Small fabrication shops weld flanges, pipe stubs, tanks and frames that one welder cannot turn by hand while holding the torch. They need a floor-standing, motor-driven welding positioner. Its round table turns and tilts under the work, with a 400 mm lever chuck for round pieces and a foot pedal that leaves both hands free.

The shop runs the machine itself and pays for its repairs. Its own fitter must be able to change wearing parts and drives with ordinary tools, leaving the table in place, and bought parts must come from common catalogues. The machine stands indoors among spatter, grinding dust and trailing leads. Welding current must return from the turning work without harming the machine. An emergency stop must be within reach of the operator at the pedal, and nothing may restart by itself.

Price matters a great deal: this is a cheap product, though not a disposable one. The maker is a steel fabricator with a machine shop. At this volume it cannot pay for press tools or dies, and its largest mill has 500 mm of cross travel.

| Need | Target or limit |
|---|---|
| Work, table level / tilted | 500 kg / 250 kg |
| Centre of the work | up to 200 mm from table face, 150 mm from its axis |
| Tilt | 45° back to 90° forward, full travel within 75 s |
| Rotation | endless, both ways, 0.2 to 2 rpm |
| Welding current | 300 A |
| Round work in the chuck | 15 to 450 mm outside |
| Flat work turned upright | 800 mm across |
| Supply | 230 V single-phase, 1 kW |
| Space without work, at any tilt | 950 mm wide, 1,000 mm high; base 750 mm deep |
| Mass | 230 kg |
| Volume | 300 a year |

The designer's answer:

**What the work asks of the two axes**

The worst case for rotation is a table standing upright with 250 kg, 150 mm off its axis: 250 × 9.81 × 0.15 = 368, or about 370 N m. Tilt depends on how far the table stands from the tilt axis, so the layout comes first.

**The table stands above its pivots**

A table on one arm leaves one side open, but puts the whole overturning moment on a single pivot. I choose a closed cradle between two side plates.

The table could hang level with the pivots, which would shorten the tilt arm. The work would then have to fit between the plates, 508 mm apart, and 800 mm flat work would not. So the table's face lies 140 mm above the tilt axis. The work's centre is then up to √(340² + 150²) = 372 mm away, and 250 kg asks for 911 N m. With the cradle's own imbalance I design for 1,000 N m. The level 500 kg load, 150 mm off centre, asks only 736 N m.

The pivots stand 502 mm high. Upright flat work of 800 mm then reaches down to 102 mm, above the rails at 50 mm. It also passes 4 mm in front of the switch handles.

The table's rim swings over the side plates. With front edges running straight up to the pivots, they would leave it 6 mm and trap fingers. Above the control box I therefore set the plates and the hood back by 23 mm. That leaves 27 mm, and still 25 mm if the tilt overruns to its hard stop.

Between the plates the rim can still trap fingers. With the table upright, its lowest part hangs 23 mm in front of the front tie tube, and only 13 mm at the hard stop. Before release, that tube must be welded lower and further back, at least 25 mm clear of the rim even at the hard stop. The model doesn't have this change yet.

**Tilting 1,000 N m with 120 W**

A linear actuator on a crank loses its arm: over 135° of travel the arm falls to cos 67.5° = 0.38 of its best. A worm reducer straight on the pivot would have to deliver the full 1,000 N m. I put a toothed sector on the cradle's right end instead, with 190-tooth spacing at module 2.5, driven by a 20-tooth pinion. The reducer now sees 1,000 / 9.5 = 105 N m, which a common size 063 double worm unit of 375 to 1 can give.

In all, the ratio is 3,562 to 1. A 120 W motor at 1,350 rpm gives 0.85 N m; at an estimated 41 % efficiency that is about 1,200 N m at the cradle. Full travel takes 59 s. A 2 N m spring brake holds the load, which reaches the motor as at most 1,000 / 3,562 = 0.28 N m.

The tooth force is 1,000 / 0.2375 = 4.2 kN, or 4,210 / (20 × 2.5 × 0.32) = 263 MPa at the pinion's tooth root. A stalled motor can reach about 2,200 N m and 580 MPa, so both wheels are C45 with hardened teeth. Two cams trip limit switches. Two degrees further on, dowels in the sector meet a pin in the right plate.

Left open, the wedges on both sides of the mesh would draw fingers in. Two 15 mm plates, screwed one on the other to the right plate, fill them to within 2 mm of the teeth. The pinion still draws out past them.

**Turning slowly, without end, while carrying current**

A reducer on the spindle itself would have to give the full 370 N m. An 18- and 90-tooth spur pair brings the reducer's share down to 74 N m, and a size 050 unit fits under the cradle's deck. Only 136 mm is free there, too little for a standard AC motor of this power at about 140 mm across. A 104 mm permanent-magnet DC motor of 400 W fits, and its voltage sets the speed. Through 750 to 1, its 1,500 rpm becomes 2 rpm.

That motor could overload the reducer if the table is blocked, so the drive's current is limited to 1.7 A of the motor's 2.8 A. I estimate 420 N m from rest and 550 N m running.

The hollow spindle runs in two opposed taper roller bearings with load centres about 96 mm apart. With the table upright, the work puts 2,450 × (302 + 96) / 96 = 10 kN on the upper one. At 2 rpm that is light duty for a 70 mm bore bearing.

A return clamp on the frame would send the welding current through these rollers. Instead, two 32 mm copper-graphite brushes press on a copper ring under the table gear: 300 A over 16 cm² is 19 A/cm². They feed an insulated copper bar and a brass stud under the cradle, where the welder's return lead is bolted.

**Gripping by hand**

The chuck's three jaws run on a scroll of 10 mm pitch, turned by two levers that reach 23 mm past the table. The spiral's lead is about 10 / (2π × 160), or 0.6°, so the grip holds itself. The jaws take 10 to 182 mm on their noses, and up to 504 mm turned end for end. Four table slots take M12 or M14 bolts for everything else.

**Shapes for a fabricator's shop**

At 300 a year, laser cutting, bending and sawn hollow section need no dies. Frame and cradle are welded S235, with a spindle housing of S355, and the covers are DC01 sheet. The side plates are 12 mm thick: 1,000 N m on their neck, 270 mm wide, makes 1,000,000 / (12 × 270² / 6) = 7 MPa in the plate's plane.

Welding moves things, so the cradle's end faces, pivot bores and bearing seats are cut afterwards. The right plate's pinion seat and bearing dowel holes are cut in one set-up, because they set the tilt gears' centres. Gears are hobbed and shafts turned from C45. Only the chuck body is cast, in sand, since its guides and recess would waste much solid iron. The table, 550 mm across, exceeds the mill's travel and is faced in two clampings a side.

**Cables, and who may start it**

The rotation motor's cable enters through the hollow left pivot, where it only twists. The tilt motor's cable crosses in a steel pipe along the rear cross tube.

The table turns only while the pedal is pressed, and tilts only while its switch is held. A self-holding relay keeps everything off after a stop or a power cut until the selector is turned to start. The two tilt contactors lock each other out and wait 0.5 s, so the motor stands before it reverses.

On the front panel, a stop button's 37 mm head would stand 7 mm into the path of upright flat work. It therefore faces up behind the hood over the left pivot, for a palm to strike. The selector's off position on the front opens the same loop.

Upright work of 800 mm, though, passes 4 mm in front of the tilt switch and can crush the hand that holds it. Before release, all the panel's controls and a second emergency stop must go on a loose stand, set up with the pedal clear of the work's sweep. Still to be worked out are a foot that keeps the stand upright, its cable and plug, and whether the table motor's 180 V is switched there or by relays in the box. The model doesn't have this stand or its emergency stop.

**Building and repairing it**

The cradle is completed on the bench, hoisted between the plates and held by pivots bolted in from outside. The tilt pinion goes into its bush before the reducer's pad is tightened, so that the bush centres the shaft. The table and chuck go on last.

For repairs, the return lead and rear cover come off first. Three screws then release the bar with springs and brushes, downwards. The rotation gearmotor hangs on four hexagon screws that a spanner reaches under the gear. Its pinion, 60 mm over the teeth, passes the deck's 70 mm hole, so the table stays on.

The tilt gearmotor draws out to the right once the pinion's cap and the pad's four screws are off. Nothing then holds the cradle, so a pin to lock it to the side plate must be added; the model has none.

**Check against the brief**

- **Work of 500 and 250 kg:** to be tested. Tilt has about 1,200 N m for 1,000. Rotation from rest has only about 420 N m for 370, and both rest on estimated worm efficiency.
- **Tilt:** met, 45° back to 90° forward in 59 s of the 75 s allowed.
- **Rotation:** 1,500 / 750 = 2 rpm and endless turning both ways are met. Steady running at 0.2 rpm under load is to be tested.
- **300 A:** brush density is 19 A/cm²; heating is to be tested.
- **Round work:** met, 10 to 504 mm where 15 to 450 mm is asked. How much off-centre weight the jaws bear is to be tested; heavy off-centre work belongs on the table's bolts.
- **Flat work of 800 mm:** to be tested. At 90° it clears the switch handles by 4 mm, but 1° of overrun uses that up and the hard stop lies 2° on, so the limit switch needs careful setting. With the handles gone, the side plates come next, 26 mm behind the work, and at the panel's foot 2° takes (502 − 190) × sin 2° = 11 mm.
- **Supply:** met. The table drive gives at most 306 W, the tilt motor, once running, takes at most 276 W and the controls 15 W, about 600 W together, under the 1 kW limit.
- **Space:** met. Width is 841 mm (limit 950) without the loose pedal and control stand, base depth 650 mm (750), and height 873 mm (1,000) at worst, with reversed jaws fully out.
- **Mass:** met, 196 kg of 230 kg, which leaves 34 kg for the control stand.
- **Emergency stop:** missed. Seen from above, the button is 360 mm from the middle of the pedal, and it stands 547 mm high, so the operator has to lean in. Work over about 600 mm across covers it. The second stop, on the control stand, has to cure this.
- **Repair with the table in place:** met for the brushes and rotation gearmotor; the tilt gearmotor waits for the cradle's pin. Missed for the table gear, contact ring, shaft seal and spindle bearings, which come out only after the table. The buyer must be asked whether that will do.
- **Bought parts:** suppliers have yet to confirm that the gearmotors and 32 mm brushes are catalogue items.
- **Spatter and dust:** not shown. Dust can enter by the vents of cradle and control box, so filters must be worked out.
- **Price:** not costed.

One more weak spot stays open. A blocked table briefly puts an estimated 110 N m on a rotation reducer usually rated near 105, and that protection depends on the current limit being set correctly on every machine. The reducer's maker must confirm this peak, or a torque limiter must be added, and the limit must be measured on each machine.

design.py (build123d, millimetres) builds the pieces and their assembly, and ends with product, the parts list, where each made piece names the folder of its shop programs. Its other words: bodies: what moves as one, the first standing still; joins: how the copies of a body hold; joints: a tree, each at 0 in the pose drawn; stops: copies that meet at the end of a range; couples: gears, screws, belts and cables; followers: pushed along until they touch; springs: their two ends; cables: drawn only; order: each copy with the way it comes from, and how far; show: about six seconds of the product at work; carries: the load of its use; yearly: how many are made in a year; spec: the ratings, loads, sizes and flows of such a product; drives: what moves each axis; tools: tool points with their payload; unit: two parts of one bought reducer or screw. Part 1 of 4:

FILE: design.py
"""Two-axis welding positioner for 500 kg, with a 400 mm lever chuck and a foot pedal."""

from collections import namedtuple
from math import acos, asin, cos, degrees, pi, radians, sin, tan

from build123d import *


CUT = Mode.SUBTRACT
UP, DOWN = (0, 0, 1), (0, 0, -1)
PITCH = {2.5: 0.45, 3: 0.5, 4: 0.7, 5: 0.8, 6: 1, 8: 1.25, 10: 1.5, 12: 1.75}  # ISO coarse threads
CLEAR = {3: 3.4, 4: 4.5, 5: 5.5, 6: 6.6, 8: 9, 10: 11}  # ISO 273 clearance holes
SINK = 2.24  # ISO 10642 head, in diameters
CLINCH = {2.5: (4.2, 6.3, 1.5), 3: (4.2, 6.3, 1.5), 4: (5.4, 7.9, 2)}  # self-clinching nuts: hole, body, height
COVER_HOLE = 5.5  # for M4, with room for the welded frames behind
Tap = namedtuple("Tap", "size mouths along depth blind", defaults=[False])


def polar(radius, angle):
    return radius * cos(radians(angle)), radius * sin(radians(angle))


def bolt_circle(diameter, count, start=0):
    return [polar(diameter / 2, start + 360 * k / count) for k in range(count)]


def shifted(points, by):
    return [(x + by[0], y + by[1]) for x, y in points]


def level(points, z):
    return [(x, y, z) for x, y in points]


def stepped(start, *steps, edge=0.5, bore=False):
    """The (r, z) line of a turned face from steps (diameter, up to z), with its outside corners chamfered."""
    side, line = -1 if bore else 1, []
    for k, (d, end) in enumerate(steps):
        proud = [n < 0 or n == len(steps) or side * (d - steps[n][0]) > 0 for n in (k - 1, k + 1)]
        line += [(d / 2 - side * edge, start), (d / 2, start + edge)] if proud[0] else [(d / 2, start)]
        line += [(d / 2, end - edge), (d / 2 - side * edge, end)] if proud[1] else [(d / 2, end)]
        start = end
    return line

# ---- Frame. Side plates and what sits on them are drawn in (y, z).
RAIL_X, RAIL_L = 260, 650
TUBE_W, TUBE_H, RAIL_WALL, RAIL_R = 60, 40, 5, 5.5
TUBE_WALL, TUBE_R, TUBE_VENT = 3, 4, 4  # wall and welding vent of cross and tie tubes
CROSS_Y, CROSS_L = (-150, 170), 2 * RAIL_X - TUBE_W
FOOT_L, FOOT_W, FOOT_T, FOOT_X = 110, 75, 10, 275
ANCHOR_D, ANCHOR_X = 16, 39
PAD_L, PAD_W = 66, 50
RAIL_Z, RAIL_TOP = FOOT_T + TUBE_H / 2, FOOT_T + TUBE_H
PLATE_T = 12
PLATE_IN, PLATE_OUT = RAIL_X - PLATE_T / 2, RAIL_X + PLATE_T / 2
PLATE_FRONT, PLATE_TOP, PLATE_TOE, PLATE_LAND = -158, 570, -173, 4
PLATE_OUTLINE = [(PLATE_TOE, RAIL_TOP), (170, RAIL_TOP), (170, 380), (18, PLATE_TOP), (-106, PLATE_TOP),  # rear slope
                 (-135, 543), (-135, 353), (PLATE_FRONT, 330),  # set back, so that the table's rim traps no fingers
                 (PLATE_FRONT, 189), (-100, 131), (PLATE_TOE, RAIL_TOP + PLATE_LAND)]
PLATE_NOSE_R = 80
TIE_W, TIE_Y, TIE_Z = 40, (-121, 145), 227
PIPE_D, PIPE_WALL, PIPE_L, PIPE_Z = 20, 2, 366, 39
PIPE_Y = CROSS_Y[1] - TUBE_W / 2 - PIPE_D / 2
SPARE_HOLES = [(-9, 132)]  # tapped, in the right plate below the reducer
LEFT_WAY, RIGHT_WAY, WAY_D = (92, 207), (122, 95), 32  # ways for the tilt motor's conduit

# ---- Tilt axis
AXIS = AXIS_Y, AXIS_Z = -44, 502
TILT, TILT_MIN, TILT_MAX = 32, -45, 90  # forward from level
PIVOT_HOLE = 82  # passes the trunnion's flange
UCF_SIDE, UCF_BOLTS, UCF_HOLE, UCF_FLANGE, UCF_HUB_D, UCF_HUB = 117, 92, 14, 16, 90, 33  # bearing unit UCF207
UCF_MID, UCF_BORE, UCF_SEAT, UCF_OUTER_W, UCF_RIM = 19, 35, 72, 20, 46
UCF_RING_FROM, UCF_RING_TO, UCF_GRUB_Z, UCF_GRUBS = 1.5, 44.4, 37.4, (30, 150)
UCF_HOLES = [(a * UCF_BOLTS / 2, b * UCF_BOLTS / 2) for a in (-1, 1) for b in (-1, 1)]
UCF_DOWELS, UCF_DOWEL_D = [(-50, 28), (50, 28)], 8  # they fix the tilt axis, and with it the sector's mesh
PIVOT_DOWELS = shifted(UCF_DOWELS, AXIS)
FLOAT = 2.5  # the left bearing is locked where the welded frame puts it

# ---- Cradle, in its own frame: x along the tilt axis, y up the table's slope, z along the spindle
CRADLE_X, CRADLE_Y, CRADLE_TOP, CRADLE_BOTTOM = 225, 175, 88, -102
SKIN_T, SHEET_T, BEND_R = 1.5, 2, 1.5
END_T, INNER_T = 10, 8
SPAN = CRADLE_X - END_T
END_Y, END_TOP, END_BOTTOM = CRADLE_Y - SKIN_T, CRADLE_TOP - SHEET_T, CRADLE_BOTTOM + SKIN_T
EDGE_X, EDGE_TAP = CRADLE_X - END_T / 2, 10
FRONT_SCREWS_Z, REAR_SCREWS_Z, TOP_SCREWS_Y, UNDER_SCREWS_Y = (77, -88), (77, -60), (-150, 150), (-150, 120)
LIP_H, LIP_X, LIP_SCREW_X, TOP_HOLE = 20, SPAN - 2, 175, 152
DECK_Z, DECK_FRONT, DECK_REAR, WEB_Y, SADDLE_Z, SADDLE_EDGE, SADDLE_HORN = 36, -98, 122, -82, -43, -58, 40  # inner plates
TONGUE_X, TONGUE_W = 18, 30
DECK_CLAMPS, DECK_CLAMP_D = [(-185, 100), (60, 100), (195, 15)], 16  # the welded cradle is screwed to its fixture here
WEB_WINDOWS, WEB_WINDOW = (-135, 135), (100, 32)
VENTS, VENT_PITCH, VENT_L, VENT_W, VENT_X = 12, 14, 60, 4, -90  # louvre slots by the motor
TRUNNION_SPIGOT, TRUNNION_FLANGE, TRUNNION_FLANGE_T, TRUNNION_NECK, TRUNNION_BORE = 40, 78, 10, 42, 20  # trunnions
TRUNNION_SCREWS = bolt_circle(60, 6)

# ---- Tilt gearing
BACKLASH = 0.12  # off each wheel's teeth
TILT_MODULE, SECTOR_TEETH, TILT_PINION_TEETH, SECTOR_T, TILT_PINION_T = 2.5, 190, 20, 20, 24
SECTOR_END, SECTOR_HUB_R, SECTOR_BLEND = 342, 48, 10  # rear end and hub
SECTOR_NOSE_R = 6
SECTOR_SCREWS, SECTOR_DOWELS, DOWEL_D = [(y, -75) for y in (-130, -45, 45, 130)], [(-88, -75), (88, -75)], 10
DOWEL_PRESS = 0.03
TILT_MESH = 282.5  # from the axis to the pinion
PINION_AT = shifted([polar(TILT_MODULE * (SECTOR_TEETH + TILT_PINION_TEETH) / 2, TILT_MESH)], AXIS)[0]
PINION_X = CRADLE_X + (SECTOR_T - TILT_PINION_T) / 2
PINION_BORE, KEY_W, KEY_H, KEY_SINK, HUB_KEYWAY = 24, 8, 7, 4, 3.3  # DIN 6885 key 8 x 7
TILT_KEY, TURN_KEY, REDUCER_KEY = 45, 32, 50  # their flanks bear under 100 MPa at the rated torques
PINION_CAP_OUTSIDE = stepped(0, (52, 14), edge=1)
PINION_CAP_SEAT = 4
PINION_CAP_INSIDE = stepped(0, (CLEAR[8], PINION_CAP_SEAT), (18, 14), bore=True)
BUSH_BORE, BUSH_D, BUSH_L, BUSH_SEAT, BUSH_COLLAR_T, BUSH_PRESS = 40, 44, 20, 52, 6, 0.04  # wrapped bush ISO 3547
PINION_HUB_D, HUB_RELIEF = BUSH_BORE - 0.06, (39, 3)  # diameter and width
TILT_PINION_L, TURN_PINION_L = 50, 35  # with their hubs
BUSH_HOUSING_OUTSIDE = stepped(0, (56, BUSH_COLLAR_T), (BUSH_SEAT + BUSH_PRESS, 22))
BUSH_HOUSING_INSIDE = stepped(0, (BUSH_D, 22), bore=True)
END_WASHER_D, END_WASHER_T, COLLAR_D, SHAFT_TAP = 36, 5, 36, 15
REDUCER_PAD_T, REDUCER_PAD_BORE, REDUCER_PAD_SEAT, REDUCER_PAD_EDGE, REDUCER_PAD_HOLE = 16, 56, 3.5, 15, 12
REDUCER_PAD_SCREWS = [(x, y) for x in (-57, 57) for y in (-79, 117)]

# Hard stops: two dowels in the sector meet a pin in the right plate, a little beyond the limit switches
STOP_D, STOP_L, STOP_SPIGOT, STOP_SPIGOT_L, STOP_R, OVERRUN, STOP_DOWEL_D, STOP_DOWEL_L = 24, 7.5, 16, 9, 200, 2, 12, 26
STOP_APART = OVERRUN + 2 * degrees(asin((STOP_D + STOP_DOWEL_D) / 4 / STOP_R))
FRAME_STOP = shifted([polar(STOP_R, TILT_MESH)], AXIS)[0]
SECTOR_STOPS = [polar(STOP_R, TILT_MESH - TILT_MAX - STOP_APART), polar(STOP_R, TILT_MESH - TILT_MIN + STOP_APART)]
STOP_FLOOR = SECTOR_T + STOP_L - STOP_DOWEL_L
STOP_OUTSIDE = stepped(-STOP_SPIGOT_L, (STOP_SPIGOT - 0.1, 0), (STOP_D, STOP_L))

# Gear guard: two plates, one on the other, fill the wedges where sector and pinion meet. Drawn about the pinion
GUARD_T, GUARD_L, GUARD_W, GUARD_MIDDLE, GUARD_R, GUARD_GAP = 15, 80, 76, 6, 6, 2
GUARD_SCREWS = [polar(46, TILT_MESH + a) for a in (-38, 38)]

# ---- Worm reducers as sold: output along z, worm along x at y = centres
Worm = namedtuple("Worm", "centres length below above width cheek sleeve bore output spigot worm")
SIZE_63 = Worm(63, 144, 68, 106, 103, 18, 40, 25, 112, 80, 34)
SIZE_50 = Worm(50, 120, 60, 84, 85, 12, 40, 25, 92, 70, 28)
SIZE_30 = Worm(30, 80, 40, 57, 56, 7, 25, 14, 63, 55, 18)
TILT_RATIOS, TURN_RATIOS = (50, 7.5), (50, 3)  # a 50 to 1 worm leads by 4.4 degrees and holds from rest
REDUCER_X = PLATE_OUT + REDUCER_PAD_T + SIZE_63.width / 2
FIRST_STAGE_X, MOTOR_FACE = 145, 55
AC_FLANGE, AC_D, AC_L, AC_SHAFT, AC_SHAFT_L, AC_BOX, AC_BOX_TOP, AC_COWL = 90, 122, 220, 11, 23, 80, 104, 85  # IEC 63 B14
BRAKE_D, BRAKE_L = 76, 32  # under the motor's cowl
PRESTAGE_L, PRESTAGE_OFFSET, DC_D, DC_L, DC_SHAFT = 65, 40, 104, 200, 14
TILT_SCREWS, TURN_SCREWS, REDUCER_TAP = bolt_circle(95, 4, 45), bolt_circle(85, 4, 45), 14  # M8 in the side faces of sizes 063 and 050

# ---- Spindle and its gearing, all inside the cradle
TURN_MODULE, GEAR_TEETH, TURN_PINION_TEETH, GEAR_T, TURN_PINION_T, GEAR_Z, TURN_MESH = 3, 90, 18, 20, 24, 58, 25
DRIVE_AT = polar(TURN_MODULE * (GEAR_TEETH + TURN_PINION_TEETH) / 2, TURN_MESH)
DRIVE_Z, HEAD_Z = DECK_Z - SIZE_50.width / 2, GEAR_Z + GEAR_T
GEAR_WINDOW_R, GEAR_WINDOW_W, GEAR_WINDOW_ARC, GEAR_SPOKES = 99, 40, 16, 6
Taper = namedtuple("Taper", "bore outside width inner outer roller rollers angle lean apex along")
UPPER = Taper(70, 125, 26.25, 24, 21, 12.9, 20, 16, 14.15, -179.9, 199.45)  # ISO 355 bearing 30214
LOWER = Taper(60, 110, 23.75, 22, 19, 11.8, 19, 14.93, 13.13, -170.2, 187.15)  # ISO 355 bearing 30212
SHOULDER_Z, LOWER_CUP_Z, HOUSING_TOP, HOUSING_BOTTOM, SEAL_W = 38, -36, 52, -66, 12
UPPER_CUP_Z, LOWER_CONE_Z = SHOULDER_Z - UPPER.width, LOWER_CUP_Z - LOWER.width
HOUSING_SPIGOT, HOUSING_D, HOUSING_TAIL, CUP_PRESS = 141, 146, 126, 0.04
HOUSING_OUTSIDE = stepped(HOUSING_BOTTOM, (HOUSING_TAIL, 2), (HOUSING_D, DECK_Z), (HOUSING_SPIGOT, HOUSING_TOP), edge=1)
HOUSING_INSIDE = stepped(HOUSING_BOTTOM, (LOWER.outside - CUP_PRESS, LOWER_CUP_Z), (104, 6), (116, UPPER_CUP_Z),
                         (UPPER.outside - CUP_PRESS, HOUSING_TOP), bore=True)
CAP_SCREWS = bolt_circle(118, 3, 90)
TABLE_D, TABLE_T, TABLE_TOP, TABLE_BORE, TABLE_TURN, TABLE_EDGE = 550, 20, 140, 100, -3.5, 1
TABLE_Z = TABLE_TOP - TABLE_T
SLOT_W, SLOT_FROM, SLOT_TO, SLOTS = 15, 135, 256, 4
SLOT_RECESS_W, SLOT_RECESS_H = 30, 8  # in the underside: the head and washer of an M12 or M14 bolt pass the side plates
SEAT_PRESS = 0.025  # m5 seats
HEAD_D, SPINDLE_TAIL, SPINDLE_END, THREAD_FROM, THREAD_TO, NUT_PITCH = 146, 53, CRADLE_BOTTOM, -75, -57, 2
SPINDLE_OUTSIDE = stepped(SPINDLE_END, (SPINDLE_TAIL, THREAD_FROM), (LOWER.bore + SEAT_PRESS, LOWER_CUP_Z + 2), (66, UPPER_CUP_Z),
                          (UPPER.bore + SEAT_PRESS, SHOULDER_Z), (TABLE_BORE - 0.04, HEAD_Z), (HEAD_D, TABLE_Z), (TABLE_BORE - 0.04, TABLE_Z + 6), edge=1)
SPINDLE_INSIDE = stepped(SPINDLE_END, (40, 70), (80, TABLE_Z + 6), edge=1, bore=True)
TAB_W, TAB_R, TAB_SLOT_W, TAB_SLOT_FLOOR, TAB_SLOT_TO = 8, 27.5, 9, 27, -58  # the inner tab of DIN 5406 MB12, and its slot
TABLE_SCREWS, GEAR_SCREWS = bolt_circle(124, 6, 30), bolt_circle(124, 6)
NUT_D, NUT_T, TAB_WASHER_D, TAB_WASHER_T = 80, 11, 86, 1.5  # KM12 and MB12
CAP_T, CAP_SPIGOT = 14, 4
CAP_OUTSIDE = stepped(-CAP_T, (HOUSING_TAIL, 0), (LOWER.outside - 0.1, CAP_SPIGOT))
CAP_INSIDE = stepped(-CAP_T, (SPINDLE_TAIL + 0.6, -10), (96, CAP_SPIGOT), bore=True)

# ---- Welding return
RING_D, RING_BORE, RING_T = 242, 148, 5
RING_SCREWS = bolt_circle(164, GEAR_SPOKES)
BRUSH_D, BRUSH_L, BRUSH_X, BRUSH_APART, BRUSH_PLAY = 32, 40, -101, 44, 0.2  # 19 A a square centimetre at 300 A; each may wear by 20
BRUSHES = [(0, -BRUSH_APART / 2), (0, BRUSH_APART / 2)]
HOLDER_FROM, HOLDER_TO, HOLDER_L, HOLDER_H, HOLDER_R, HOLDER_LEAD_IN = -36, 21, 112, 53, 8, 1
HOLDER_Z = DECK_Z - HOLDER_H
NOSE_W, NOSE_GAP, BRUSH_WAY = 42, 3, 44  # the holder's nose passes the deck and guides the brushes to just under the ring
NOSE_TOP = GEAR_Z - RING_T - NOSE_GAP - HOLDER_Z
HOLDER_SCREWS, HOLDER_COUNTERBORE = [(-14, -47), (-14, 47)], (13, 38)
BAR_SCREWS, INSERT_D, INSERT_L = [(10, 0), (-27, -37), (-27, 37)], 10, 14
BAR_FROM, BAR_TO, BAR_L, BAR_T, BAR_R = -56, 20, 90, 6, 3
BRAID_BOLTS, BRAID_WAY, BRAID_W, BRAID_T, BRAID_LOOP, LUG_REACH, LUG_TAIL = shifted(BRUSHES, (-46, 0)), 18, 16, 2.5, 32, 13, 14
SPRING_D, SPRING_WIRE, SPRING_COILS, SPRING_FREE = 30, 2, 7, 70  # 42 N on a new brush, 21 N on a worn one
SPRING_L = GEAR_Z - RING_T - BRUSH_L - HOLDER_Z
STUD_AT, STUD_POCKET = (-22, 0), (20, 12)
STUD_D, STUD_L, STUD_TOP, STUD_TIP, STUD_RELIEF, STUD_PIN_HOLE = 18, 93, 16, 24, 7.6, (5, 87.5)
STUD_OUTSIDE = stepped(-STUD_L - STUD_TIP, (10, -STUD_L - 3), (STUD_RELIEF, -STUD_L), (STUD_D, 0), (STUD_RELIEF, 3), (10, STUD_TOP), edge=1)
STUD_GROMMET, LEAD_GROMMET = (25, 19), (16, 12)  # hole, bore

# ---- Chuck, with z from the table's face
CHUCK_D, CHUCK_BORE, CHUCK_FACE, CHUCK_RIM_Z, CHUCK_TURN = 400, 170, 38, 18, 2.5
CHUCK_SCREWS, CHUCK_COUNTERBORE = bolt_circle(220, 3), (20, 14)
JAW_ANGLES = (60, 180, 300)
GUIDE_TOP, GUIDE_W, GUIDE_FOOT, GUIDE_BLEND = 43, 62, 66, 2
REGISTER_D, REGISTER_BORE, REGISTER_H, HUB_LEAD_IN = 240, CHUCK_BORE - 2, 3, 0.5  # a ring-shaped recess in the table centres the chuck's hub
HUB_D, JOURNAL_D, JOURNAL_PLAY, RECESS_D, RECESS_Z = REGISTER_D - 0.12, 266, 0.1, 384, 30  # underside
WAY_W, WAY_FLOOR, GROOVE_W, GROOVE_FROM, GROOVE_TO, SLIDE_PLAY = 24.1, 25.5, 32, 33, 38, 0.1
OILER_D, OILER_PRESS, OILER_AT = 10, 0.03, (150, 0)
SCROLL_D, SCROLL_Z, SCROLL_PLAY, RIDGE_H, RIDGE_W, RIDGE_ROOT = 382, 13.5, 0.2, 4, 4.8, 0.5  # scroll
SCROLL_PITCH, SCROLL_TURNS, SCROLL_START, SCROLL_ARCS = 10, 5, 137, 6
SCROLL_T = WAY_FLOOR - SCROLL_Z
RETAINER_D, RETAINER_T, RETAINER_SCREWS = 284, 4, bolt_circle(253, 6, 30)
RETAINER_TOP = SCROLL_Z - SCROLL_PLAY
LEVER_W, LEVER_T, LEVER_FROM, LEVER_TO, LEVER_SCREWS, LEVER_TURN = 30, 8, 145, 298, [(156, 0), (180, 0)], 88
# The jaws grip 10 to 182 on their noses and, turned end for end, 182 to 504 on their steps; in a bore they grip from 72 up.
JAW_W, JAW_NOSE, JAW_TRAVEL, STEP_ROOT = 24, 5, 86, 1
NOSE_STEP, SERRATIONS, SERRATION_W, SERRATION_DEPTH = (10, 3), range(58, 98, 8), 1.5, 1  # the step: out to this radius, and so deep
JAW_STEPS = [(34, 102), (113, 73), (195, 52)]  # out to this radius, up to this z
JAW_END, JAW_TOP, TONGUE_SPAN = JAW_STEPS[-1][0], JAW_STEPS[0][1], 31.4
TONGUE_FROM, TONGUE_TO = GROOVE_FROM + SLIDE_PLAY / 2, GROOVE_TO - SLIDE_PLAY / 2
TOOTH_T, TOOTH_H, TOOTH_R, TEETH, FIRST_TOOTH = 4.6, 4, 110, 15, 25

# ---- Hood over the left pivot, the emergency stop on it, and the limit switches in it
HOOD_DEPTH, HOOD_BOTTOM, HOOD_FLANGE, HOOD_GAP = 86, 336, 20, 0.3
HOOD_OUTLINE = [(18, HOOD_BOTTOM), (18, 568), (-103, 568), (-113, 558), (-113, HOOD_BOTTOM)]
HOOD_FLANGE_TOPS = 502, 524  # rear, front
HOOD_SCREWS = [(29, 356), (29, 420), (-124, 356), (-124, 514)]
HOOD_REAR = HOOD_OUTLINE[0][0]
POD_LEFT, POD_W, POD_DEPTH, POD_TOP, POD_H = -328, 52, 56, 510, 76  # the emergency stop's housing, high on the hood's rear wall
POD_RIGHT, POD_REAR, POD_BOTTOM = POD_LEFT + POD_W, HOOD_REAR + POD_DEPTH, POD_TOP - POD_H
STOP_BUTTON_AT = -308, 50  # it faces up, in view and reach of the operator at the pedal
STOP_WAY, STOP_WAY_D, STOP_GROMMET = (-303, 448), 8, (5, 10.5, 1.8)  # its lead passes into the hood
CAM_BASE_R, CAM_LOBE_R, CAM_T, CAM_DWELL, CAM_RAMP = 28, 31.2, 8, 8, 22  # cams
SWITCH_L, SWITCH_H, SWITCH_T, SWITCH_HOLES = 27.8, 15.9, 10.3, [(-11.1, 5.15), (11.1, -5.15)]  # V3 microswitch
SWITCH_HINGE, SWITCH_LEVER, SWITCH_SLOPE, ROLLER_D, ROLLER_LIFT = (-11.5, 8.2), 25, 7, 4.8, 3.6
SWITCH_AT = AXIS_Y - 12.9, AXIS_Z - CAM_BASE_R - 17.7
BRACKET_W, BRACKET_REACH, BRACKET_FOOT, BRACKET_WEB, BRACKET_TOP = 44, 47, -52, -24, 11  # about the switch's middle
BRACKET_SCREWS, BRACKET_SLOT = [(-12, -42), (12, -42)], 10  # the slots set how far the cams press

# ---- Control box
BOX_X, BOX_FRONT, BOX_REAR, BOX_BOTTOM, BOX_TOP, BOX_LIP = -413, -154, 134, 190, 327, 18
WALL_X = -PLATE_OUT - SHEET_T
LID_SCREWS_X, LID_SCREWS_Z, LID_SCREWS_Y = (-399, -283), (201, 314), (BOX_FRONT + 10, BOX_REAR - 10)
GLAND_X, GLAND_Y, GLAND_PITCH, GLAND_HOLE, MOTOR_CABLE_D = -286, -41, 26, 12.2, 6.4  # M12 glands under the hood
GLANDS = [(GLAND_X, GLAND_Y + k * GLAND_PITCH) for k in (-1.5, -0.5, 0.5, 1.5)]  # table motor, two limit switches, emergency stop
LEDGE_W, LEDGE_L, LID_LAP = 40, 116, 6  # the glands stand on a ledge of the box's wall, which the lid's notch laps
BOX_SCREWS = [(y, z) for y in (-85, 30) for z in (203, 311)]
CAM_SWITCHES, CAM_PLATE, CAM_PLATE_T, CAM_SHAFT_HOLE = [(-375, 292), (-301, 292)], 48, 6, 10
HANDLE_TOP = 26  # the handles stay 4 behind the upright table's face, so flat work passes them
CAM_LATCH, CAM_CELL, TURN_CELLS, JOG_CELLS = 18, 10.5, 3, 2  # behind the panel
CAM_SWITCH_SCREWS = [(x, y) for x in (-18, 18) for y in (-18, 18)]
KNOB_AT, POT_HOLE, POT_TAB, SELECTOR_AT, BUTTON_HOLE = (-375, 227), 8.3, (11.5, 3), (-310, 227), 22.3  # IEC 60947-5-1 hole
INLET_AT, SOCKET_AT, SOCKET_HOLE = (-335, 218), (-385, 222), 16.2  # rear wall
INLET_CUT, INLET_SCREWS = (27.5, 20), [(-20, 0), (20, 0)]  # IEC 60320 C14
DIN_Y, DIN_Z, DIN_L, DIN_W, DIN_H = -34, 260, 176, 35, 7.5  # IEC 60715 top-hat rail
DIN_SCREWS = [(DIN_Y + s * (DIN_L / 2 - 7), DIN_Z) for s in (-1, 1)]
BREAKER_Y, SUPPLY_Y, CONTACTORS_Y = 27, -1, (-33, -79)
BREAKER, SUPPLY, CONTACTOR = (36, 81, 2), (17.5, 90, 2), (45, 58, 5)  # width, height, terminals in a row
DELAY_W, DELAY_H, DELAY_FRONT = 38, 27, 97  # the on-delay head of a contactor
POWER_BRIDGE_X, COIL_BRIDGE_X, BRIDGE_LOOP = -303, -290, 15  # cables from one contactor to the other
BOARD_AT, BOARD_W, BOARD_H, BOARD_T, STANDOFF_D, STANDOFF_L, PLUG_H = (85, 270), 60, 96, 1.6, 4.2, 10, 3  # relay board
BOARD_HOLES = [(x * (BOARD_W / 2 - 4.5), y * (BOARD_H / 2 - 4.5)) for x in (-1, 1) for y in (-1, 1)]
BOARD_PLUGS = {"supply": (21, -34), "start": (7, -34), "stop": (-7, -34), "pedal": (-21, -34), "line": (17, 34), "enable": (-6, 34), "tilt": (-20, 34)}
LINE_PITCH = 7.62  # the mains plug fits none of the 24 V sockets
DC_DRIVE_AT, DC_DRIVE_SCREWS = (-384, -20), [(0, -48), (0, 48)]
STRIP_AT, STRIP_POLES, STRIP_PITCH, STRIP_SCREWS, EARTH_AT = (-362, 70), 6, 8, [(0, -16), (0, 16)], (-305, 112)
FRAME_EARTH_AT, LID_EARTH_AT = (45, 200), (-338, -10)  # on the wall, and on the lid under the hood
CONDUIT_D, CONDUIT_CLIP_AT, CONDUIT_REACH, CLIP_T = 11, (-340, 82), 13, 1.5  # its clip
CONDUIT_SCREW = CONDUIT_CLIP_AT[0], CONDUIT_CLIP_AT[1] - CONDUIT_REACH
BOX_VENTS = [(-356, -110 + 12 * k) for k in range(12)]
PEDAL_AT, PEDAL_W, PEDAL_L, PEDAL_H, PEDAL_PIN, PEDAL_RIBS, PEDAL_CORD = (-435, -289), 85, 134, 28, (22, 22), 15, 9

# ---- Tapped holes
PLATE_TAPS = [Tap(12, level(shifted(UCF_HOLES, AXIS), PLATE_T), DOWN, PLATE_T)]
LEFT_PLATE_TAPS = PLATE_TAPS + [Tap(6, level(HOOD_SCREWS + BOX_SCREWS, PLATE_T), DOWN, PLATE_T),
                                Tap(5, level(DIN_SCREWS + shifted(BRACKET_SCREWS, SWITCH_AT), PLATE_T), DOWN, PLATE_T),
                                Tap(4, level([FRAME_EARTH_AT], PLATE_T), DOWN, PLATE_T)]
RIGHT_PLATE_TAPS = PLATE_TAPS + [Tap(8, level(SPARE_HOLES, PLATE_T), DOWN, PLATE_T), Tap(10, level(shifted(REDUCER_PAD_SCREWS, PINION_AT), PLATE_T), DOWN, PLATE_T),
                                 Tap(6, level(shifted(GUARD_SCREWS, PINION_AT), PLATE_T), DOWN, PLATE_T)]
END_TAPS = [Tap(8, level(TRUNNION_SCREWS, END_T), DOWN, END_T),
            Tap(4, [(-END_Y, z, END_T / 2) for z in FRONT_SCREWS_Z], (1, 0, 0), EDGE_TAP, True),
            Tap(4, [(END_Y, z, END_T / 2) for z in REAR_SCREWS_Z], (-1, 0, 0), EDGE_TAP, True),
            Tap(4, [(y, END_TOP, END_T / 2) for y in TOP_SCREWS_Y], (0, -1, 0), EDGE_TAP, True),
            Tap(4, [(y, END_BOTTOM, END_T / 2) for y in UNDER_SCREWS_Y], (0, 1, 0), EDGE_TAP, True)]
RIGHT_END_TAPS = END_TAPS + [Tap(10, level(SECTOR_SCREWS, END_T), DOWN, END_T)]
DECK_TAPS = [Tap(6, level(shifted(HOLDER_SCREWS, (BRUSH_X, 0)), INNER_T), DOWN, INNER_T)]
SADDLE_TAPS = [Tap(4, [(TONGUE_X, -END_Y, INNER_T / 2)], (0, 1, 0), EDGE_TAP, True)]
HOUSING_TAPS = [Tap(4, level(CAP_SCREWS, HOUSING_BOTTOM), UP, 9, True)]
SPINDLE_TAPS = [Tap(10, level(TABLE_SCREWS, TABLE_Z), DOWN, 20, True), Tap(8, level(GEAR_SCREWS, HEAD_Z), UP, 17, True)]
RING_TAPS = [Tap(5, level(RING_SCREWS, RING_T), DOWN, RING_T)]
HOLDER_TAPS = [Tap(INSERT_D, level(BAR_SCREWS, 0), UP, INSERT_L + 3, True)]
TABLE_TAPS = [Tap(10, level(bolt_circle(2 * CHUCK_SCREWS[0][0], 3, CHUCK_TURN), TABLE_T - REGISTER_H), DOWN, TABLE_T - REGISTER_H)]
CHUCK_TAPS = [Tap(5, level(RETAINER_SCREWS, RETAINER_TOP), UP, 10, True)]
SCROLL_TAPS = [Tap(6, [(s * x, y, 0) for s in (-1, 1) for x, y in LEVER_SCREWS], UP, 7.5, True)]
CAM_TAPS = [Tap(5, [(-CAM_BASE_R, 0, CAM_T / 2)], (1, 0, 0), CAM_BASE_R - UCF_BORE / 2 + 1)]

# ---- Self-clinching nuts in sheet: each sits on the face at its mouth, and its hole runs along
TOP_COVER_NUTS = [Tap(4, [(x, s * (END_Y - SHEET_T), FRONT_SCREWS_Z[0]) for x in (-LIP_SCREW_X, LIP_SCREW_X)], (0, s, 0), SHEET_T) for s in (-1, 1)]
BRACKET_NUTS = [Tap(3, level(SWITCH_HOLES, SHEET_T - BRACKET_REACH), DOWN, SHEET_T)]
BOX_FLOOR_NUTS = [Tap(4, level(shifted(DC_DRIVE_SCREWS, DC_DRIVE_AT) + [CONDUIT_SCREW], BOX_BOTTOM), UP, SHEET_T),
                  Tap(2.5, level(shifted(STRIP_SCREWS, STRIP_AT), BOX_BOTTOM), UP, SHEET_T)]
FRONT_PANEL_NUTS, REAR_LID_NUTS = [[Tap(4, [(x, y, BOX_TOP - SKIN_T - SHEET_T) for x in LID_SCREWS_X], UP, SHEET_T),
                                    Tap(4, [(BOX_X + SKIN_T + SHEET_T, y, z) for z in LID_SCREWS_Z], (-1, 0, 0), SHEET_T)] for y in LID_SCREWS_Y]
INLET_NUTS = [Tap(3, [(x, BOX_REAR - SHEET_T, z) for x, z in shifted(INLET_SCREWS, INLET_AT)], (0, 1, 0), SHEET_T)]


def trunnion_outside(seat_x, end_x, gap=0):
    """From the flange's face at seat_x: a spigot through to the end plate, and a journal for the bearing unit."""
    return stepped(SPAN + 1 - seat_x, (TRUNNION_SPIGOT - 0.03, 0), (TRUNNION_FLANGE, TRUNNION_FLANGE_T),
                   (TRUNNION_NECK, PLATE_OUT + UCF_RING_FROM - gap - seat_x), (UCF_BORE - 0.02, end_x - seat_x), edge=1)

CAMS_X = [PLATE_OUT + BRACKET_REACH + SWITCH_T * (k + 0.5) for k in (0, 1)]
LEFT_TRUNNION, RIGHT_TRUNNION = trunnion_outside(CRADLE_X, 333, FLOAT), trunnion_outside(CRADLE_X + SECTOR_T, 313)
CABLE_WAY = stepped(LEFT_TRUNNION[0][1], (TRUNNION_BORE, LEFT_TRUNNION[-1][1]), edge=1, bore=True)

# Drive shafts, from the pinion's end: outside, keyways (middle, length), taps
TILT_COLLAR = REDUCER_X - SIZE_63.output / 2 - PINION_X
TILT_SHAFT_END = TILT_COLLAR + SIZE_63.output - 1
TILT_SHAFT = (stepped(0.5, (PINION_BORE - 0.02, TILT_PINION_L), (COLLAR_D, TILT_COLLAR), (SIZE_63.bore - 0.02, TILT_SHAFT_END)),
              [(TILT_PINION_L / 2 + 0.5, TILT_KEY), (TILT_COLLAR + SIZE_63.output / 2, REDUCER_KEY)],
              [Tap(8, [(0, 0, 0.5)], UP, 18, True), Tap(6, [(0, 0, TILT_SHAFT_END)], DOWN, SHAFT_TAP, True)])
TURN_COLLAR = HEAD_Z - DRIVE_Z - SIZE_50.output / 2
TURN_SHAFT_END = TURN_COLLAR + SIZE_50.output - 1
TURN_SHAFT = (stepped(0.5, (PINION_BORE - 0.02, TURN_PINION_L), (COLLAR_D, TURN_COLLAR), (SIZE_50.bore - 0.02, TURN_SHAFT_END)),
              [(TURN_PINION_L / 2 + 0.5, TURN_KEY), (TURN_COLLAR + SIZE_50.output / 2, REDUCER_KEY)],
              [Tap(6, [(0, 0, 0.5)], UP, SHAFT_TAP, True), Tap(6, [(0, 0, TURN_SHAFT_END)], DOWN, SHAFT_TAP, True)])


# ---- Features that several pieces share
def facing(at, way):
    return Plane(at, z_dir=way).location


def rod(diameter, start, end, mode=Mode.ADD):
    with Locations((0, 0, (start + end) / 2)):
        Cylinder(diameter / 2, abs(end - start), mode=mode)


def slab(length, width, start, end, mode=Mode.ADD):
    with Locations((0, 0, (start + end) / 2)):
        Box(length, width, abs(end - start), mode=mode)


def holes(points, diameter):
    with Locations(*points):
        Circle(diameter / 2, mode=CUT)


def tapped(taps):
    for tap in taps:
        with Locations(*[facing(mouth, tap.along) for mouth in tap.mouths]):
            rod(tap.size, 0, tap.depth, CUT)
            if tap.blind:
                rod(tap.size - PITCH[tap.size], 0, tap.depth + 2 * PITCH[tap.size], CUT)


def nut_holes(nuts):
    for nut in nuts:
        with Locations(*[facing(mouth, nut.along) for mouth in nut.mouths]):
            rod(CLINCH[nut.size][0], 0, nut.depth, CUT)


def half_section(outside, inside=None):
    inside = inside or [(0, outside[0][1]), (0, outside[-1][1])]
    with BuildSketch(Plane.XZ) as half:
        Polygon(*outside, *inside[::-1], align=None)
    return half.sketch


def turned(outside, inside=None, taps=()):
    with BuildPart() as piece:
        revolve(half_section(outside, inside), Axis.Z)
        tapped(taps)
    return piece.part


def flat(sketch, thickness, taps=()):
    with BuildPart() as piece:
        extrude(sketch, thickness, dir=UP)
        tapped(taps)
    return piece.part


def bent(outline, thickness, plane):
    """The section of a bent sheet along the outline of one face; the metal lies to its left."""
    points = [Vector(p) for p in outline]
    ways = [(b - a).normalized() for a, b in zip(points, points[1:])]
    lefts = [Vector(-w.Y, w.X) for w in ways]
    mitres = [lefts[0], *[(a + b) / (1 + a.dot(b)) for a, b in zip(lefts, lefts[1:])], lefts[-1]]
    other = [p + m * thickness for p, m in zip(points, mitres)]
    with BuildSketch() as strip:
        Polygon(*other, *points[::-1], align=None)
        for k in range(1, len(points) - 1):
            outer, inner = (points[k], other[k]) if ways[k - 1].cross(ways[k]).Z > 0 else (other[k], points[k])
            fillet(strip.vertices().sort_by_distance(inner)[0], BEND_R)
            fillet(strip.vertices().sort_by_distance(outer)[0], BEND_R + thickness)
    return plane * strip.sketch


def spur_outline(module, teeth):
    """Involute teeth of 20 degrees, the first on +x."""
    pitch = module * teeth / 2
    base, root, tip = pitch * cos(radians(20)), pitch - 1.25 * module, pitch + module
    involute = lambda r: degrees(tan(acos(base / r)) - acos(base / r))
    half = lambda r: 90 / teeth - degrees(BACKLASH / 2 / pitch) + involute(pitch) - involute(max(r, base))
    low = max(base, root)
    radii = [low + (tip - low) * k / 4 for k in range(5)]
    edges = []
    for k in range(teeth):
        at = 360 * k / teeth
        for side in (-1, 1):
            flank = [polar(r, at + side * half(r)) for r in radii]
            edges += [Edge.make_three_point_arc(*flank[:3]), Edge.make_three_point_arc(*flank[2:])] if base > root else [Edge.make_three_point_arc(*flank[::2])]
            edges += [Edge.make_line(polar(root, at + side * half(root)), flank[0])] if base > root else []
        edges.append(Edge.make_three_point_arc(*[polar(tip, at + s * half(tip)) for s in (-1, 0, 1)]))
        edges.append(Edge.make_three_point_arc(*[polar(root, at + a) for a in (half(root), 180 / teeth, 360 / teeth - half(root))]))
    return Face(Wire(edges))


def hub_keyway(bore, start, end):
    with Locations(((bore / 2 + HUB_KEYWAY) / 2, 0)):
        slab(bore / 2 + HUB_KEYWAY, KEY_W, start, end, CUT)


# ---- Frame
def box_tube(width, height, wall, radius, length, vented=True):
    with BuildPart() as tube:
        with BuildSketch(Plane.YZ):
            RectangleRounded(width, height, radius)
            RectangleRounded(width - 2 * wall, height - 2 * wall, radius - wall, mode=CUT)
        extrude(amount=length / 2, both=True)
        if vented:
            rod(TUBE_VENT, -height / 2, wall - height / 2, CUT)
    return tube.part


def make_rail():
    return box_tube(TUBE_W, TUBE_H, RAIL_WALL, RAIL_R, RAIL_L, vented=False)


def make_cross_tube():
    return box_tube(TUBE_W, TUBE_H, TUBE_WALL, TUBE_R, CROSS_L)


def make_tie_tube():
    return box_tube(TIE_W, TIE_W, TUBE_WALL, TUBE_R, 2 * PLATE_IN)


def make_conduit_pipe():
    with BuildPart() as pipe:
        with BuildSketch(Plane.YZ):
            Circle(PIPE_D / 2)
            Circle(PIPE_D / 2 - PIPE_WALL, mode=CUT)
        extrude(amount=PIPE_L / 2, both=True)
    return pipe.part


def foot_blank():
    with BuildSketch() as blank:
        RectangleRounded(FOOT_L, FOOT_W, 1)
        holes([(ANCHOR_X, 0)], ANCHOR_D)
    return blank.sketch


def make_foot():
    return flat(foot_blank(), FOOT_T)


def pad_blank():
    with BuildSketch() as blank:
        RectangleRounded(PAD_L, PAD_W, 1)
    return blank.sketch


def make_pad():
    return flat(pad_blank(), FOOT_T)


def side_plate_blank(way):
    with BuildSketch() as blank:
        Polygon(*PLATE_OUTLINE, align=None)
        fillet(blank.vertices().sort_by_distance((*PLATE_OUTLINE[5], 0))[0], PLATE_NOSE_R)
        holes([AXIS], PIVOT_HOLE)
        holes([way], WAY_D)
    return blank.sketch


def make_left_plate():
    with BuildPart() as plate:
        extrude(side_plate_blank(LEFT_WAY), PLATE_T, dir=UP)
        with Locations(*PIVOT_DOWELS):
            rod(UCF_DOWEL_D - DOWEL_PRESS, 0, PLATE_T, CUT)
        tapped(LEFT_PLATE_TAPS)
    return plate.part


def make_right_plate():
    with BuildPart() as plate:
        extrude(side_plate_blank(RIGHT_WAY), PLATE_T, dir=UP)
        with Locations(*PIVOT_DOWELS):
            rod(UCF_DOWEL_D - DOWEL_PRESS, 0, PLATE_T, CUT)
        with Locations(PINION_AT):
            rod(BUSH_SEAT, 0, PLATE_T, CUT)
        with Locations(FRAME_STOP):
            rod(STOP_SPIGOT, 0, PLATE_T, CUT)
        tapped(RIGHT_PLATE_TAPS)
    return plate.part


def reducer_pad_blank():
    (left, low), *_, (right, high) = REDUCER_PAD_SCREWS
    with BuildSketch() as blank:
        with Locations((0, (low + high) / 2)):
            RectangleRounded(right - left + 2 * REDUCER_PAD_EDGE, high - low + 2 * REDUCER_PAD_EDGE, 8)
        holes([(0, 0)], REDUCER_PAD_BORE)
    return blank.sketch


def make_reducer_pad():
    """Screwed to the reducer's side face, and with it to the right plate."""
    with BuildPart() as pad:
        extrude(reducer_pad_blank(), REDUCER_PAD_T, dir=UP)
        rod(SIZE_63.spigot + 0.1, REDUCER_PAD_T - REDUCER_PAD_SEAT, REDUCER_PAD_T, CUT)
        with Locations(*REDUCER_PAD_SCREWS):
            rod(REDUCER_PAD_HOLE, 0, REDUCER_PAD_T, CUT)
        counterbored(TILT_SCREWS, 8, 0, UP)
    return pad.part


def make_stop_pin():
    return turned(STOP_OUTSIDE)


def gear_guard_blank():
    between = TILT_MODULE * (SECTOR_TEETH + TILT_PINION_TEETH) / 2
    with BuildSketch() as blank:
        with Locations(polar(GUARD_MIDDLE, TILT_MESH)):
            RectangleRounded(GUARD_L, GUARD_W, GUARD_R, rotation=TILT_MESH)
        holes([polar(-between, TILT_MESH)], TILT_MODULE * (SECTOR_TEETH + 2) + 2 * GUARD_GAP)
        holes([(0, 0)], TILT_MODULE * (TILT_PINION_TEETH + 2) + 2 * GUARD_GAP)
        holes(GUARD_SCREWS, CLEAR[6])
    return blank.sketch


def make_gear_guard():
    return flat(gear_guard_blank(), GUARD_T)


# ---- Cradle
def end_plate_blank():
    with BuildSketch() as blank:
        with Locations((0, (END_TOP + END_BOTTOM) / 2)):
            Rectangle(2 * END_Y, END_TOP - END_BOTTOM)
        fillet(blank.vertices().group_by(Axis.Y)[0].sort_by(Axis.X)[-1], 2)  # clears the rear cover's bend
    return blank.sketch


def make_left_end():
    with BuildPart() as end:
        extrude(end_plate_blank(), END_T, dir=UP)
        rod(TRUNNION_SPIGOT, 0, END_T, CUT)
        tapped(END_TAPS)
    return end.part


def make_right_end():
    with BuildPart() as end:
        extrude(end_plate_blank(), END_T, dir=UP)
        rod(TRUNNION_SPIGOT, 0, END_T, CUT)
        with Locations(*SECTOR_DOWELS):
            rod(DOWEL_D - DOWEL_PRESS, 0, END_T, CUT)
        tapped(RIGHT_END_TAPS)
    return end.part


def deck_blank():
    with BuildSketch() as blank:
        with Locations((0, (DECK_FRONT + DECK_REAR) / 2)):
            Rectangle(2 * SPAN, DECK_REAR - DECK_FRONT)
        holes([(0, 0)], HOUSING_SPIGOT + 0.4)
        holes(DECK_CLAMPS, DECK_CLAMP_D)
        with Locations((BRUSH_X, 0)):
            SlotCenterToCenter(BRUSH_APART, BRUSH_WAY, rotation=90, mode=CUT)
    return blank.sketch


def make_deck():
    with BuildPart() as deck:
        extrude(deck_blank(), INNER_T, dir=UP)
        with Locations(DRIVE_AT):
            rod(SIZE_50.spigot, 0, INNER_T, CUT)  # centres the reducer
            with Locations(*TURN_SCREWS):
                rod(CLEAR[8], 0, INNER_T, CUT)
        tapped(DECK_TAPS)
    return deck.part


def web_blank():
    with BuildSketch() as blank:
        Rectangle(2 * SPAN, DECK_Z - SADDLE_Z - INNER_T)
        with Locations(*[(x, 0) for x in WEB_WINDOWS]):
            SlotOverall(*WEB_WINDOW, mode=CUT)
    return blank.sketch


def make_web():
    return flat(web_blank(), INNER_T)


def saddle_blank():
    """The wide right arm takes the tilt torque to the sector; the left one leaves room for the brush gear."""
    horn = HOUSING_TAIL / 2 + 10
    with BuildSketch() as blank:
        Polygon((-SPAN, DECK_FRONT), (SPAN, DECK_FRONT), (SPAN, 0), (horn + 10, 0), (horn - 8, SADDLE_HORN), (0, SADDLE_HORN), (0, 0),
                (-horn, 0), (-horn - 4, SADDLE_EDGE), (-SPAN, SADDLE_EDGE), align=None)
        fillet([blank.vertices().sort_by_distance(corner)[0] for corner in ((horn + 10, 0), (-horn - 4, SADDLE_EDGE))], 12)
        with Locations((TONGUE_X, (DECK_FRONT - END_Y) / 2)):
            Rectangle(TONGUE_W, END_Y + DECK_FRONT)  # carries the middle of the front cover
        holes([(0, 0)], HOUSING_TAIL + 0.2)
    return blank.sketch


def make_saddle():
    return flat(saddle_blank(), INNER_T, SADDLE_TAPS)


def make_spindle_housing():
    return turned(HOUSING_OUTSIDE, HOUSING_INSIDE, HOUSING_TAPS)

TOP_SCREWS = [(x, y) for x in (-EDGE_X, EDGE_X) for y in TOP_SCREWS_Y]

def make_top_cover():
    lips = [(END_Y, CRADLE_TOP - LIP_H), (END_Y, CRADLE_TOP), (-END_Y, CRADLE_TOP), (-END_Y, CRADLE_TOP - LIP_H)]
    with BuildPart() as cover:
        extrude(bent(lips, SHEET_T, Plane.YZ), LIP_X, both=True)
        slab(2 * CRADLE_X, 2 * (END_Y - BEND_R - SHEET_T), END_TOP, CRADLE_TOP)
        rod(TOP_HOLE, END_TOP, CRADLE_TOP, CUT)
        with Locations(*TOP_SCREWS):
            rod(CLEAR[4], END_TOP, CRADLE_TOP, CUT)
        nut_holes(TOP_COVER_NUTS)
    return cover.part


def cover_screws(heights):
    return [(x, z) for x in (-EDGE_X, EDGE_X) for z in heights] + [(x, heights[0]) for x in (-LIP_SCREW_X, LIP_SCREW_X)]

FRONT_SCREWS = cover_screws(FRONT_SCREWS_Z) + [(TONGUE_X, SADDLE_Z + INNER_T / 2)]
REAR_SCREWS = cover_screws(REAR_SCREWS_Z)
UNDER_SCREWS = [(x, y) for x in (-EDGE_X, EDGE_X) for y in UNDER_SCREWS_Y]
REAR_VENTS = [(VENT_X + VENT_PITCH * (k - (VENTS - 1) / 2), DRIVE_Z - PRESTAGE_OFFSET) for k in range(VENTS)]


def front_cover_blank():
    with BuildSketch() as blank:
        with Locations((0, (CRADLE_TOP + CRADLE_BOTTOM) / 2)):
            RectangleRounded(2 * CRADLE_X, CRADLE_TOP - CRADLE_BOTTOM, 1)
        holes(FRONT_SCREWS, COVER_HOLE)
    return blank.sketch


def make_front_cover():
    return flat(front_cover_blank(), SKIN_T)


def make_rear_cover():
    with BuildPart() as cover:
        extrude(bent([(-END_Y, CRADLE_BOTTOM), (CRADLE_Y, CRADLE_BOTTOM), (CRADLE_Y, CRADLE_TOP)], SKIN_T, Plane.YZ), CRADLE_X, both=True)
        with BuildSketch(Plane.XZ.offset(-CRADLE_Y)):
            with Locations(*REAR_SCREWS):
                Circle(COVER_HOLE / 2)
            with Locations(*REAR_VENTS):
                SlotOverall(VENT_L, VENT_W, rotation=90)
        extrude(amount=SKIN_T, mode=CUT)
        with BuildSketch(Plane.XY.offset(CRADLE_BOTTOM)):
            with Locations(*UNDER_SCREWS):
                Circle(COVER_HOLE / 2)
            Circle(SPINDLE_TAIL / 2 + 3)  # what falls into the spindle falls through
            with Locations((BRUSH_X + STUD_AT[0], 0)):
                Circle(STUD_GROMMET[0] / 2)
        extrude(amount=SKIN_T, mode=CUT)
    return cover.part


def trunnion(outside, inside=None):
    with BuildPart() as pin:
        revolve(half_section(outside, inside), Axis.Z)
        with Locations(*TRUNNION_SCREWS):
            rod(CLEAR[8], 0, TRUNNION_FLANGE_T, CUT)
    return pin.part


def make_left_trunnion():
    return trunnion(LEFT_TRUNNION, CABLE_WAY)


def make_right_trunnion():
    return trunnion(RIGHT_TRUNNION)


# ---- Gearing
COUNTERBORE = {8: (14.5, 8.6), 10: (17.5, 11)}  # for ISO 4762 heads: diameter, depth


def counterbored(points, size, face, way=DOWN):
    with Locations(*[facing((x, y, face), [-v for v in way]) for x, y in points]):
        CounterBoreHole(CLEAR[size] / 2, COUNTERBORE[size][0] / 2, COUNTERBORE[size][1])


def sector_blank():
    tip = TILT_MODULE * (SECTOR_TEETH / 2 + 1)
    with BuildSketch() as blank:
        with BuildLine():
            CenterArc((0, 0), tip, 180, SECTOR_END - 180)
            Polyline(polar(tip, SECTOR_END), (0, 0), (-tip, 0))
        make_face()
        Circle(SECTOR_HUB_R)
        fillet([blank.vertices().sort_by_distance(polar(SECTOR_HUB_R, angle))[0] for angle in (180, SECTOR_END)], SECTOR_BLEND)
        fillet(blank.vertices().sort_by(Axis.X)[0], SECTOR_NOSE_R)
    return blank.sketch


def make_sector():
    with BuildPart() as sector:
        with BuildSketch():
            add(spur_outline(TILT_MODULE, SECTOR_TEETH))
            add(sector_blank(), mode=Mode.INTERSECT)
            holes([(0, 0)], TRUNNION_SPIGOT)
            holes(TRUNNION_SCREWS, CLEAR[8])
            holes(SECTOR_DOWELS, DOWEL_D)
        extrude(amount=SECTOR_T, dir=UP)
        with Locations(*SECTOR_STOPS):
            rod(STOP_DOWEL_D - DOWEL_PRESS, STOP_FLOOR, SECTOR_T, CUT)
        counterbored(SECTOR_SCREWS, 10, SECTOR_T)
    return sector.part


def pinion(module, teeth, width, length):
    with BuildPart() as wheel:
        extrude(spur_outline(module, teeth), width, dir=UP)
        rod(PINION_HUB_D, width + HUB_RELIEF[1], length)
        chamfer(wheel.edges().group_by(Axis.Z)[-1], 1)
        rod(HUB_RELIEF[0], width, width + HUB_RELIEF[1])
        rod(PINION_BORE, 0, length, CUT)
        chamfer(wheel.edges().filter_by(GeomType.CIRCLE).filter_by(lambda e: e.is_closed and abs(2 * e.radius - PINION_BORE) < 0.01), 0.5)
        hub_keyway(PINION_BORE, 0, length)
    return wheel.part


def make_tilt_pinion():
    return pinion(TILT_MODULE, TILT_PINION_TEETH, TILT_PINION_T, TILT_PINION_L)


def make_table_pinion():
    return pinion(TURN_MODULE, TURN_PINION_TEETH, TURN_PINION_T, TURN_PINION_L)


def key_floor(outside, z):
    """How far from the axis the keyway at z has its floor."""
    return next(a[0] for a, b in zip(outside, outside[1:]) if a[1] < z < b[1]) - KEY_SINK


def drive_shaft(outside, keyways, taps):
    with BuildPart() as shaft:
        revolve(half_section(outside), Axis.Z)
        for z, length in keyways:
            with BuildSketch(Plane.YZ.offset(key_floor(outside, z))):
                with Locations((0, z)):
                    SlotOverall(length, KEY_W, rotation=90)
            extrude(amount=KEY_H, mode=CUT)
        tapped(taps)
    return shaft.part


def make_tilt_shaft():
    return drive_shaft(*TILT_SHAFT)


def make_table_shaft():
    return drive_shaft(*TURN_SHAFT)


def make_pinion_cap():
    return turned(PINION_CAP_OUTSIDE, PINION_CAP_INSIDE)


def make_bush_housing():
    return turned(BUSH_HOUSING_OUTSIDE, BUSH_HOUSING_INSIDE)


def make_end_washer():
    with BuildPart() as washer:
        revolve(half_section(stepped(0, (END_WASHER_D, END_WASHER_T))), Axis.Z)
        with Locations((0, 0, END_WASHER_T)):
            CounterSinkHole(CLEAR[6] / 2, 6 * SINK / 2, counter_sink_angle=90)
    return washer.part


def gear_windows():
    with BuildSketch() as windows:
        for k in range(GEAR_SPOKES):
            middle = 360 * (k + 0.5) / GEAR_SPOKES
            SlotArc(Edge.make_circle(GEAR_WINDOW_R, start_angle=middle - GEAR_WINDOW_ARC / 2, end_angle=middle + GEAR_WINDOW_ARC / 2), GEAR_WINDOW_W)
    return windows.sketch


def make_table_gear():
    with BuildPart() as gear:
        with BuildSketch():
            add(spur_outline(TURN_MODULE, GEAR_TEETH))
            add(gear_windows(), mode=CUT)
            holes([(0, 0)], TABLE_BORE)
            holes(RING_SCREWS, CLEAR[5])
        extrude(amount=GEAR_T, dir=UP)
        counterbored(GEAR_SCREWS, 8, 0, UP)
    return gear.part


# ---- Spindle, welding return and table
def make_spindle():
    """The lower seat ends in a thread M60 x 2 for the locknut."""
    with BuildPart() as spindle:
        revolve(half_section(SPINDLE_OUTSIDE, SPINDLE_INSIDE), Axis.Z)
        with BuildSketch(Plane.YZ.offset(TAB_SLOT_FLOOR)):  # for the lock washer's tab
            with Locations((0, (SPINDLE_END + TAB_SLOT_TO) / 2)):
                SlotCenterToCenter(TAB_SLOT_TO - SPINDLE_END, TAB_SLOT_W, rotation=90)
        extrude(amount=TAB_SLOT_W, mode=CUT)
        tapped(SPINDLE_TAPS)
    return spindle.part


def make_spindle_cap():
    with BuildPart() as cap:
        revolve(half_section(CAP_OUTSIDE, CAP_INSIDE), Axis.Z)
        with Locations(*CAP_SCREWS):
            rod(CLEAR[4], -CAP_T, 0, CUT)
    return cap.part


def contact_ring_blank():
    with BuildSketch() as blank:
        Circle(RING_D / 2)
        holes([(0, 0)], RING_BORE)
    return blank.sketch


def make_contact_ring():
    return flat(contact_ring_blank(), RING_T, RING_TAPS)


def brush_holder_blank():
    with BuildSketch() as blank:
        with Locations(((HOLDER_FROM + HOLDER_TO) / 2, 0)):
            RectangleRounded(HOLDER_TO - HOLDER_FROM, HOLDER_L, HOLDER_R)
    return blank.sketch


def holder_nose():
    with BuildSketch() as nose:
        SlotCenterToCenter(BRUSH_APART, NOSE_W, rotation=90)
    return nose.sketch


def make_brush_holder():
    """It stays on the deck; the bar comes off below with its springs and brushes."""
    with BuildPart() as holder:
        extrude(brush_holder_blank(), HOLDER_H)
        extrude(holder_nose(), NOSE_TOP)
        with Locations(*[facing((x, y, 0), DOWN) for x, y in BRUSHES]):
            CounterSinkHole((BRUSH_D + BRUSH_PLAY) / 2, (BRUSH_D + BRUSH_PLAY) / 2 + HOLDER_LEAD_IN, counter_sink_angle=90)
        with Locations(*[facing((x, y, 0), DOWN) for x, y in HOLDER_SCREWS]):
            CounterBoreHole(CLEAR[6] / 2, HOLDER_COUNTERBORE[0] / 2, HOLDER_COUNTERBORE[1])
        with Locations(STUD_AT):
            rod(STUD_POCKET[0], 0, STUD_POCKET[1], CUT)  # for the stud's nut
        tapped(HOLDER_TAPS)
    return holder.part


def brush_bar_blank():
    with BuildSketch() as blank:
        with Locations(((BAR_FROM + BAR_TO) / 2, 0)):
            RectangleRounded(BAR_TO - BAR_FROM, BAR_L, BAR_R)
        holes([STUD_AT], CLEAR[10])
        holes(BRUSHES, BRAID_WAY)
        holes(BRAID_BOLTS, CLEAR[8])
        holes(BAR_SCREWS, CLEAR[6])
    return blank.sketch


def make_brush_bar():
    return flat(brush_bar_blank(), BAR_T)


def make_brush_spring():
    with BuildPart() as spring:
        rod(SPRING_D, 0, SPRING_L)
        rod(SPRING_D - 2 * SPRING_WIRE, 0, SPRING_L, CUT)
    return spring.part


def make_return_stud():
    """Both ends are M10; a nut draws the upper against the brush bar, and the lower takes the lug of the welder's return lead."""
    with BuildPart() as stud:
        revolve(half_section(STUD_OUTSIDE), Axis.Z)
        with Locations(facing((0, 0, -STUD_PIN_HOLE[1]), (1, 0, 0))):
            Cylinder(STUD_PIN_HOLE[0] / 2, STUD_D, mode=CUT)  # a tommy bar holds it while the lug is tightened
    return stud.part


def table_slots(width=SLOT_W):
    with BuildSketch() as slots:
        with PolarLocations((SLOT_FROM + SLOT_TO) / 2, SLOTS):
            SlotCenterToCenter(SLOT_TO - SLOT_FROM - SLOT_W, width)
    return slots.sketch


def make_table():
    with BuildPart() as table:
        rod(TABLE_D, 0, TABLE_T)
        rod(TABLE_BORE, 0, TABLE_T, CUT)
        chamfer(table.edges().filter_by(GeomType.CIRCLE), TABLE_EDGE)
        extrude(table_slots(), TABLE_T, mode=CUT)
        extrude(table_slots(SLOT_RECESS_W), SLOT_RECESS_H, mode=CUT)
        with BuildSketch(Plane.XY.offset(TABLE_T)):
            Circle(REGISTER_D / 2)
            Circle(REGISTER_BORE / 2, mode=CUT)
        extrude(amount=-REGISTER_H, mode=CUT)
        counterbored(TABLE_SCREWS, 10, TABLE_T)
        tapped(TABLE_TAPS)
    return table.part


# ---- Chuck
def guide_section(top=GUIDE_TOP):
    half = GUIDE_FOOT / 2 - (GUIDE_FOOT - GUIDE_W) / 2 * (top - CHUCK_FACE) / (GUIDE_TOP - CHUCK_FACE)
    flank = [(GUIDE_FOOT / 2 + 2 * GUIDE_BLEND, CHUCK_FACE - 1), (GUIDE_FOOT / 2 + 2 * GUIDE_BLEND, CHUCK_FACE), (GUIDE_FOOT / 2, CHUCK_FACE), (half, top)]
    with BuildSketch(Plane.YZ) as guide:
        Polygon(*flank, *[(-y, z) for y, z in flank[::-1]], align=None)
        fillet(guide.vertices().sort_by_distance((0, CHUCK_FACE))[2:4], GUIDE_BLEND)
    return guide.sketch
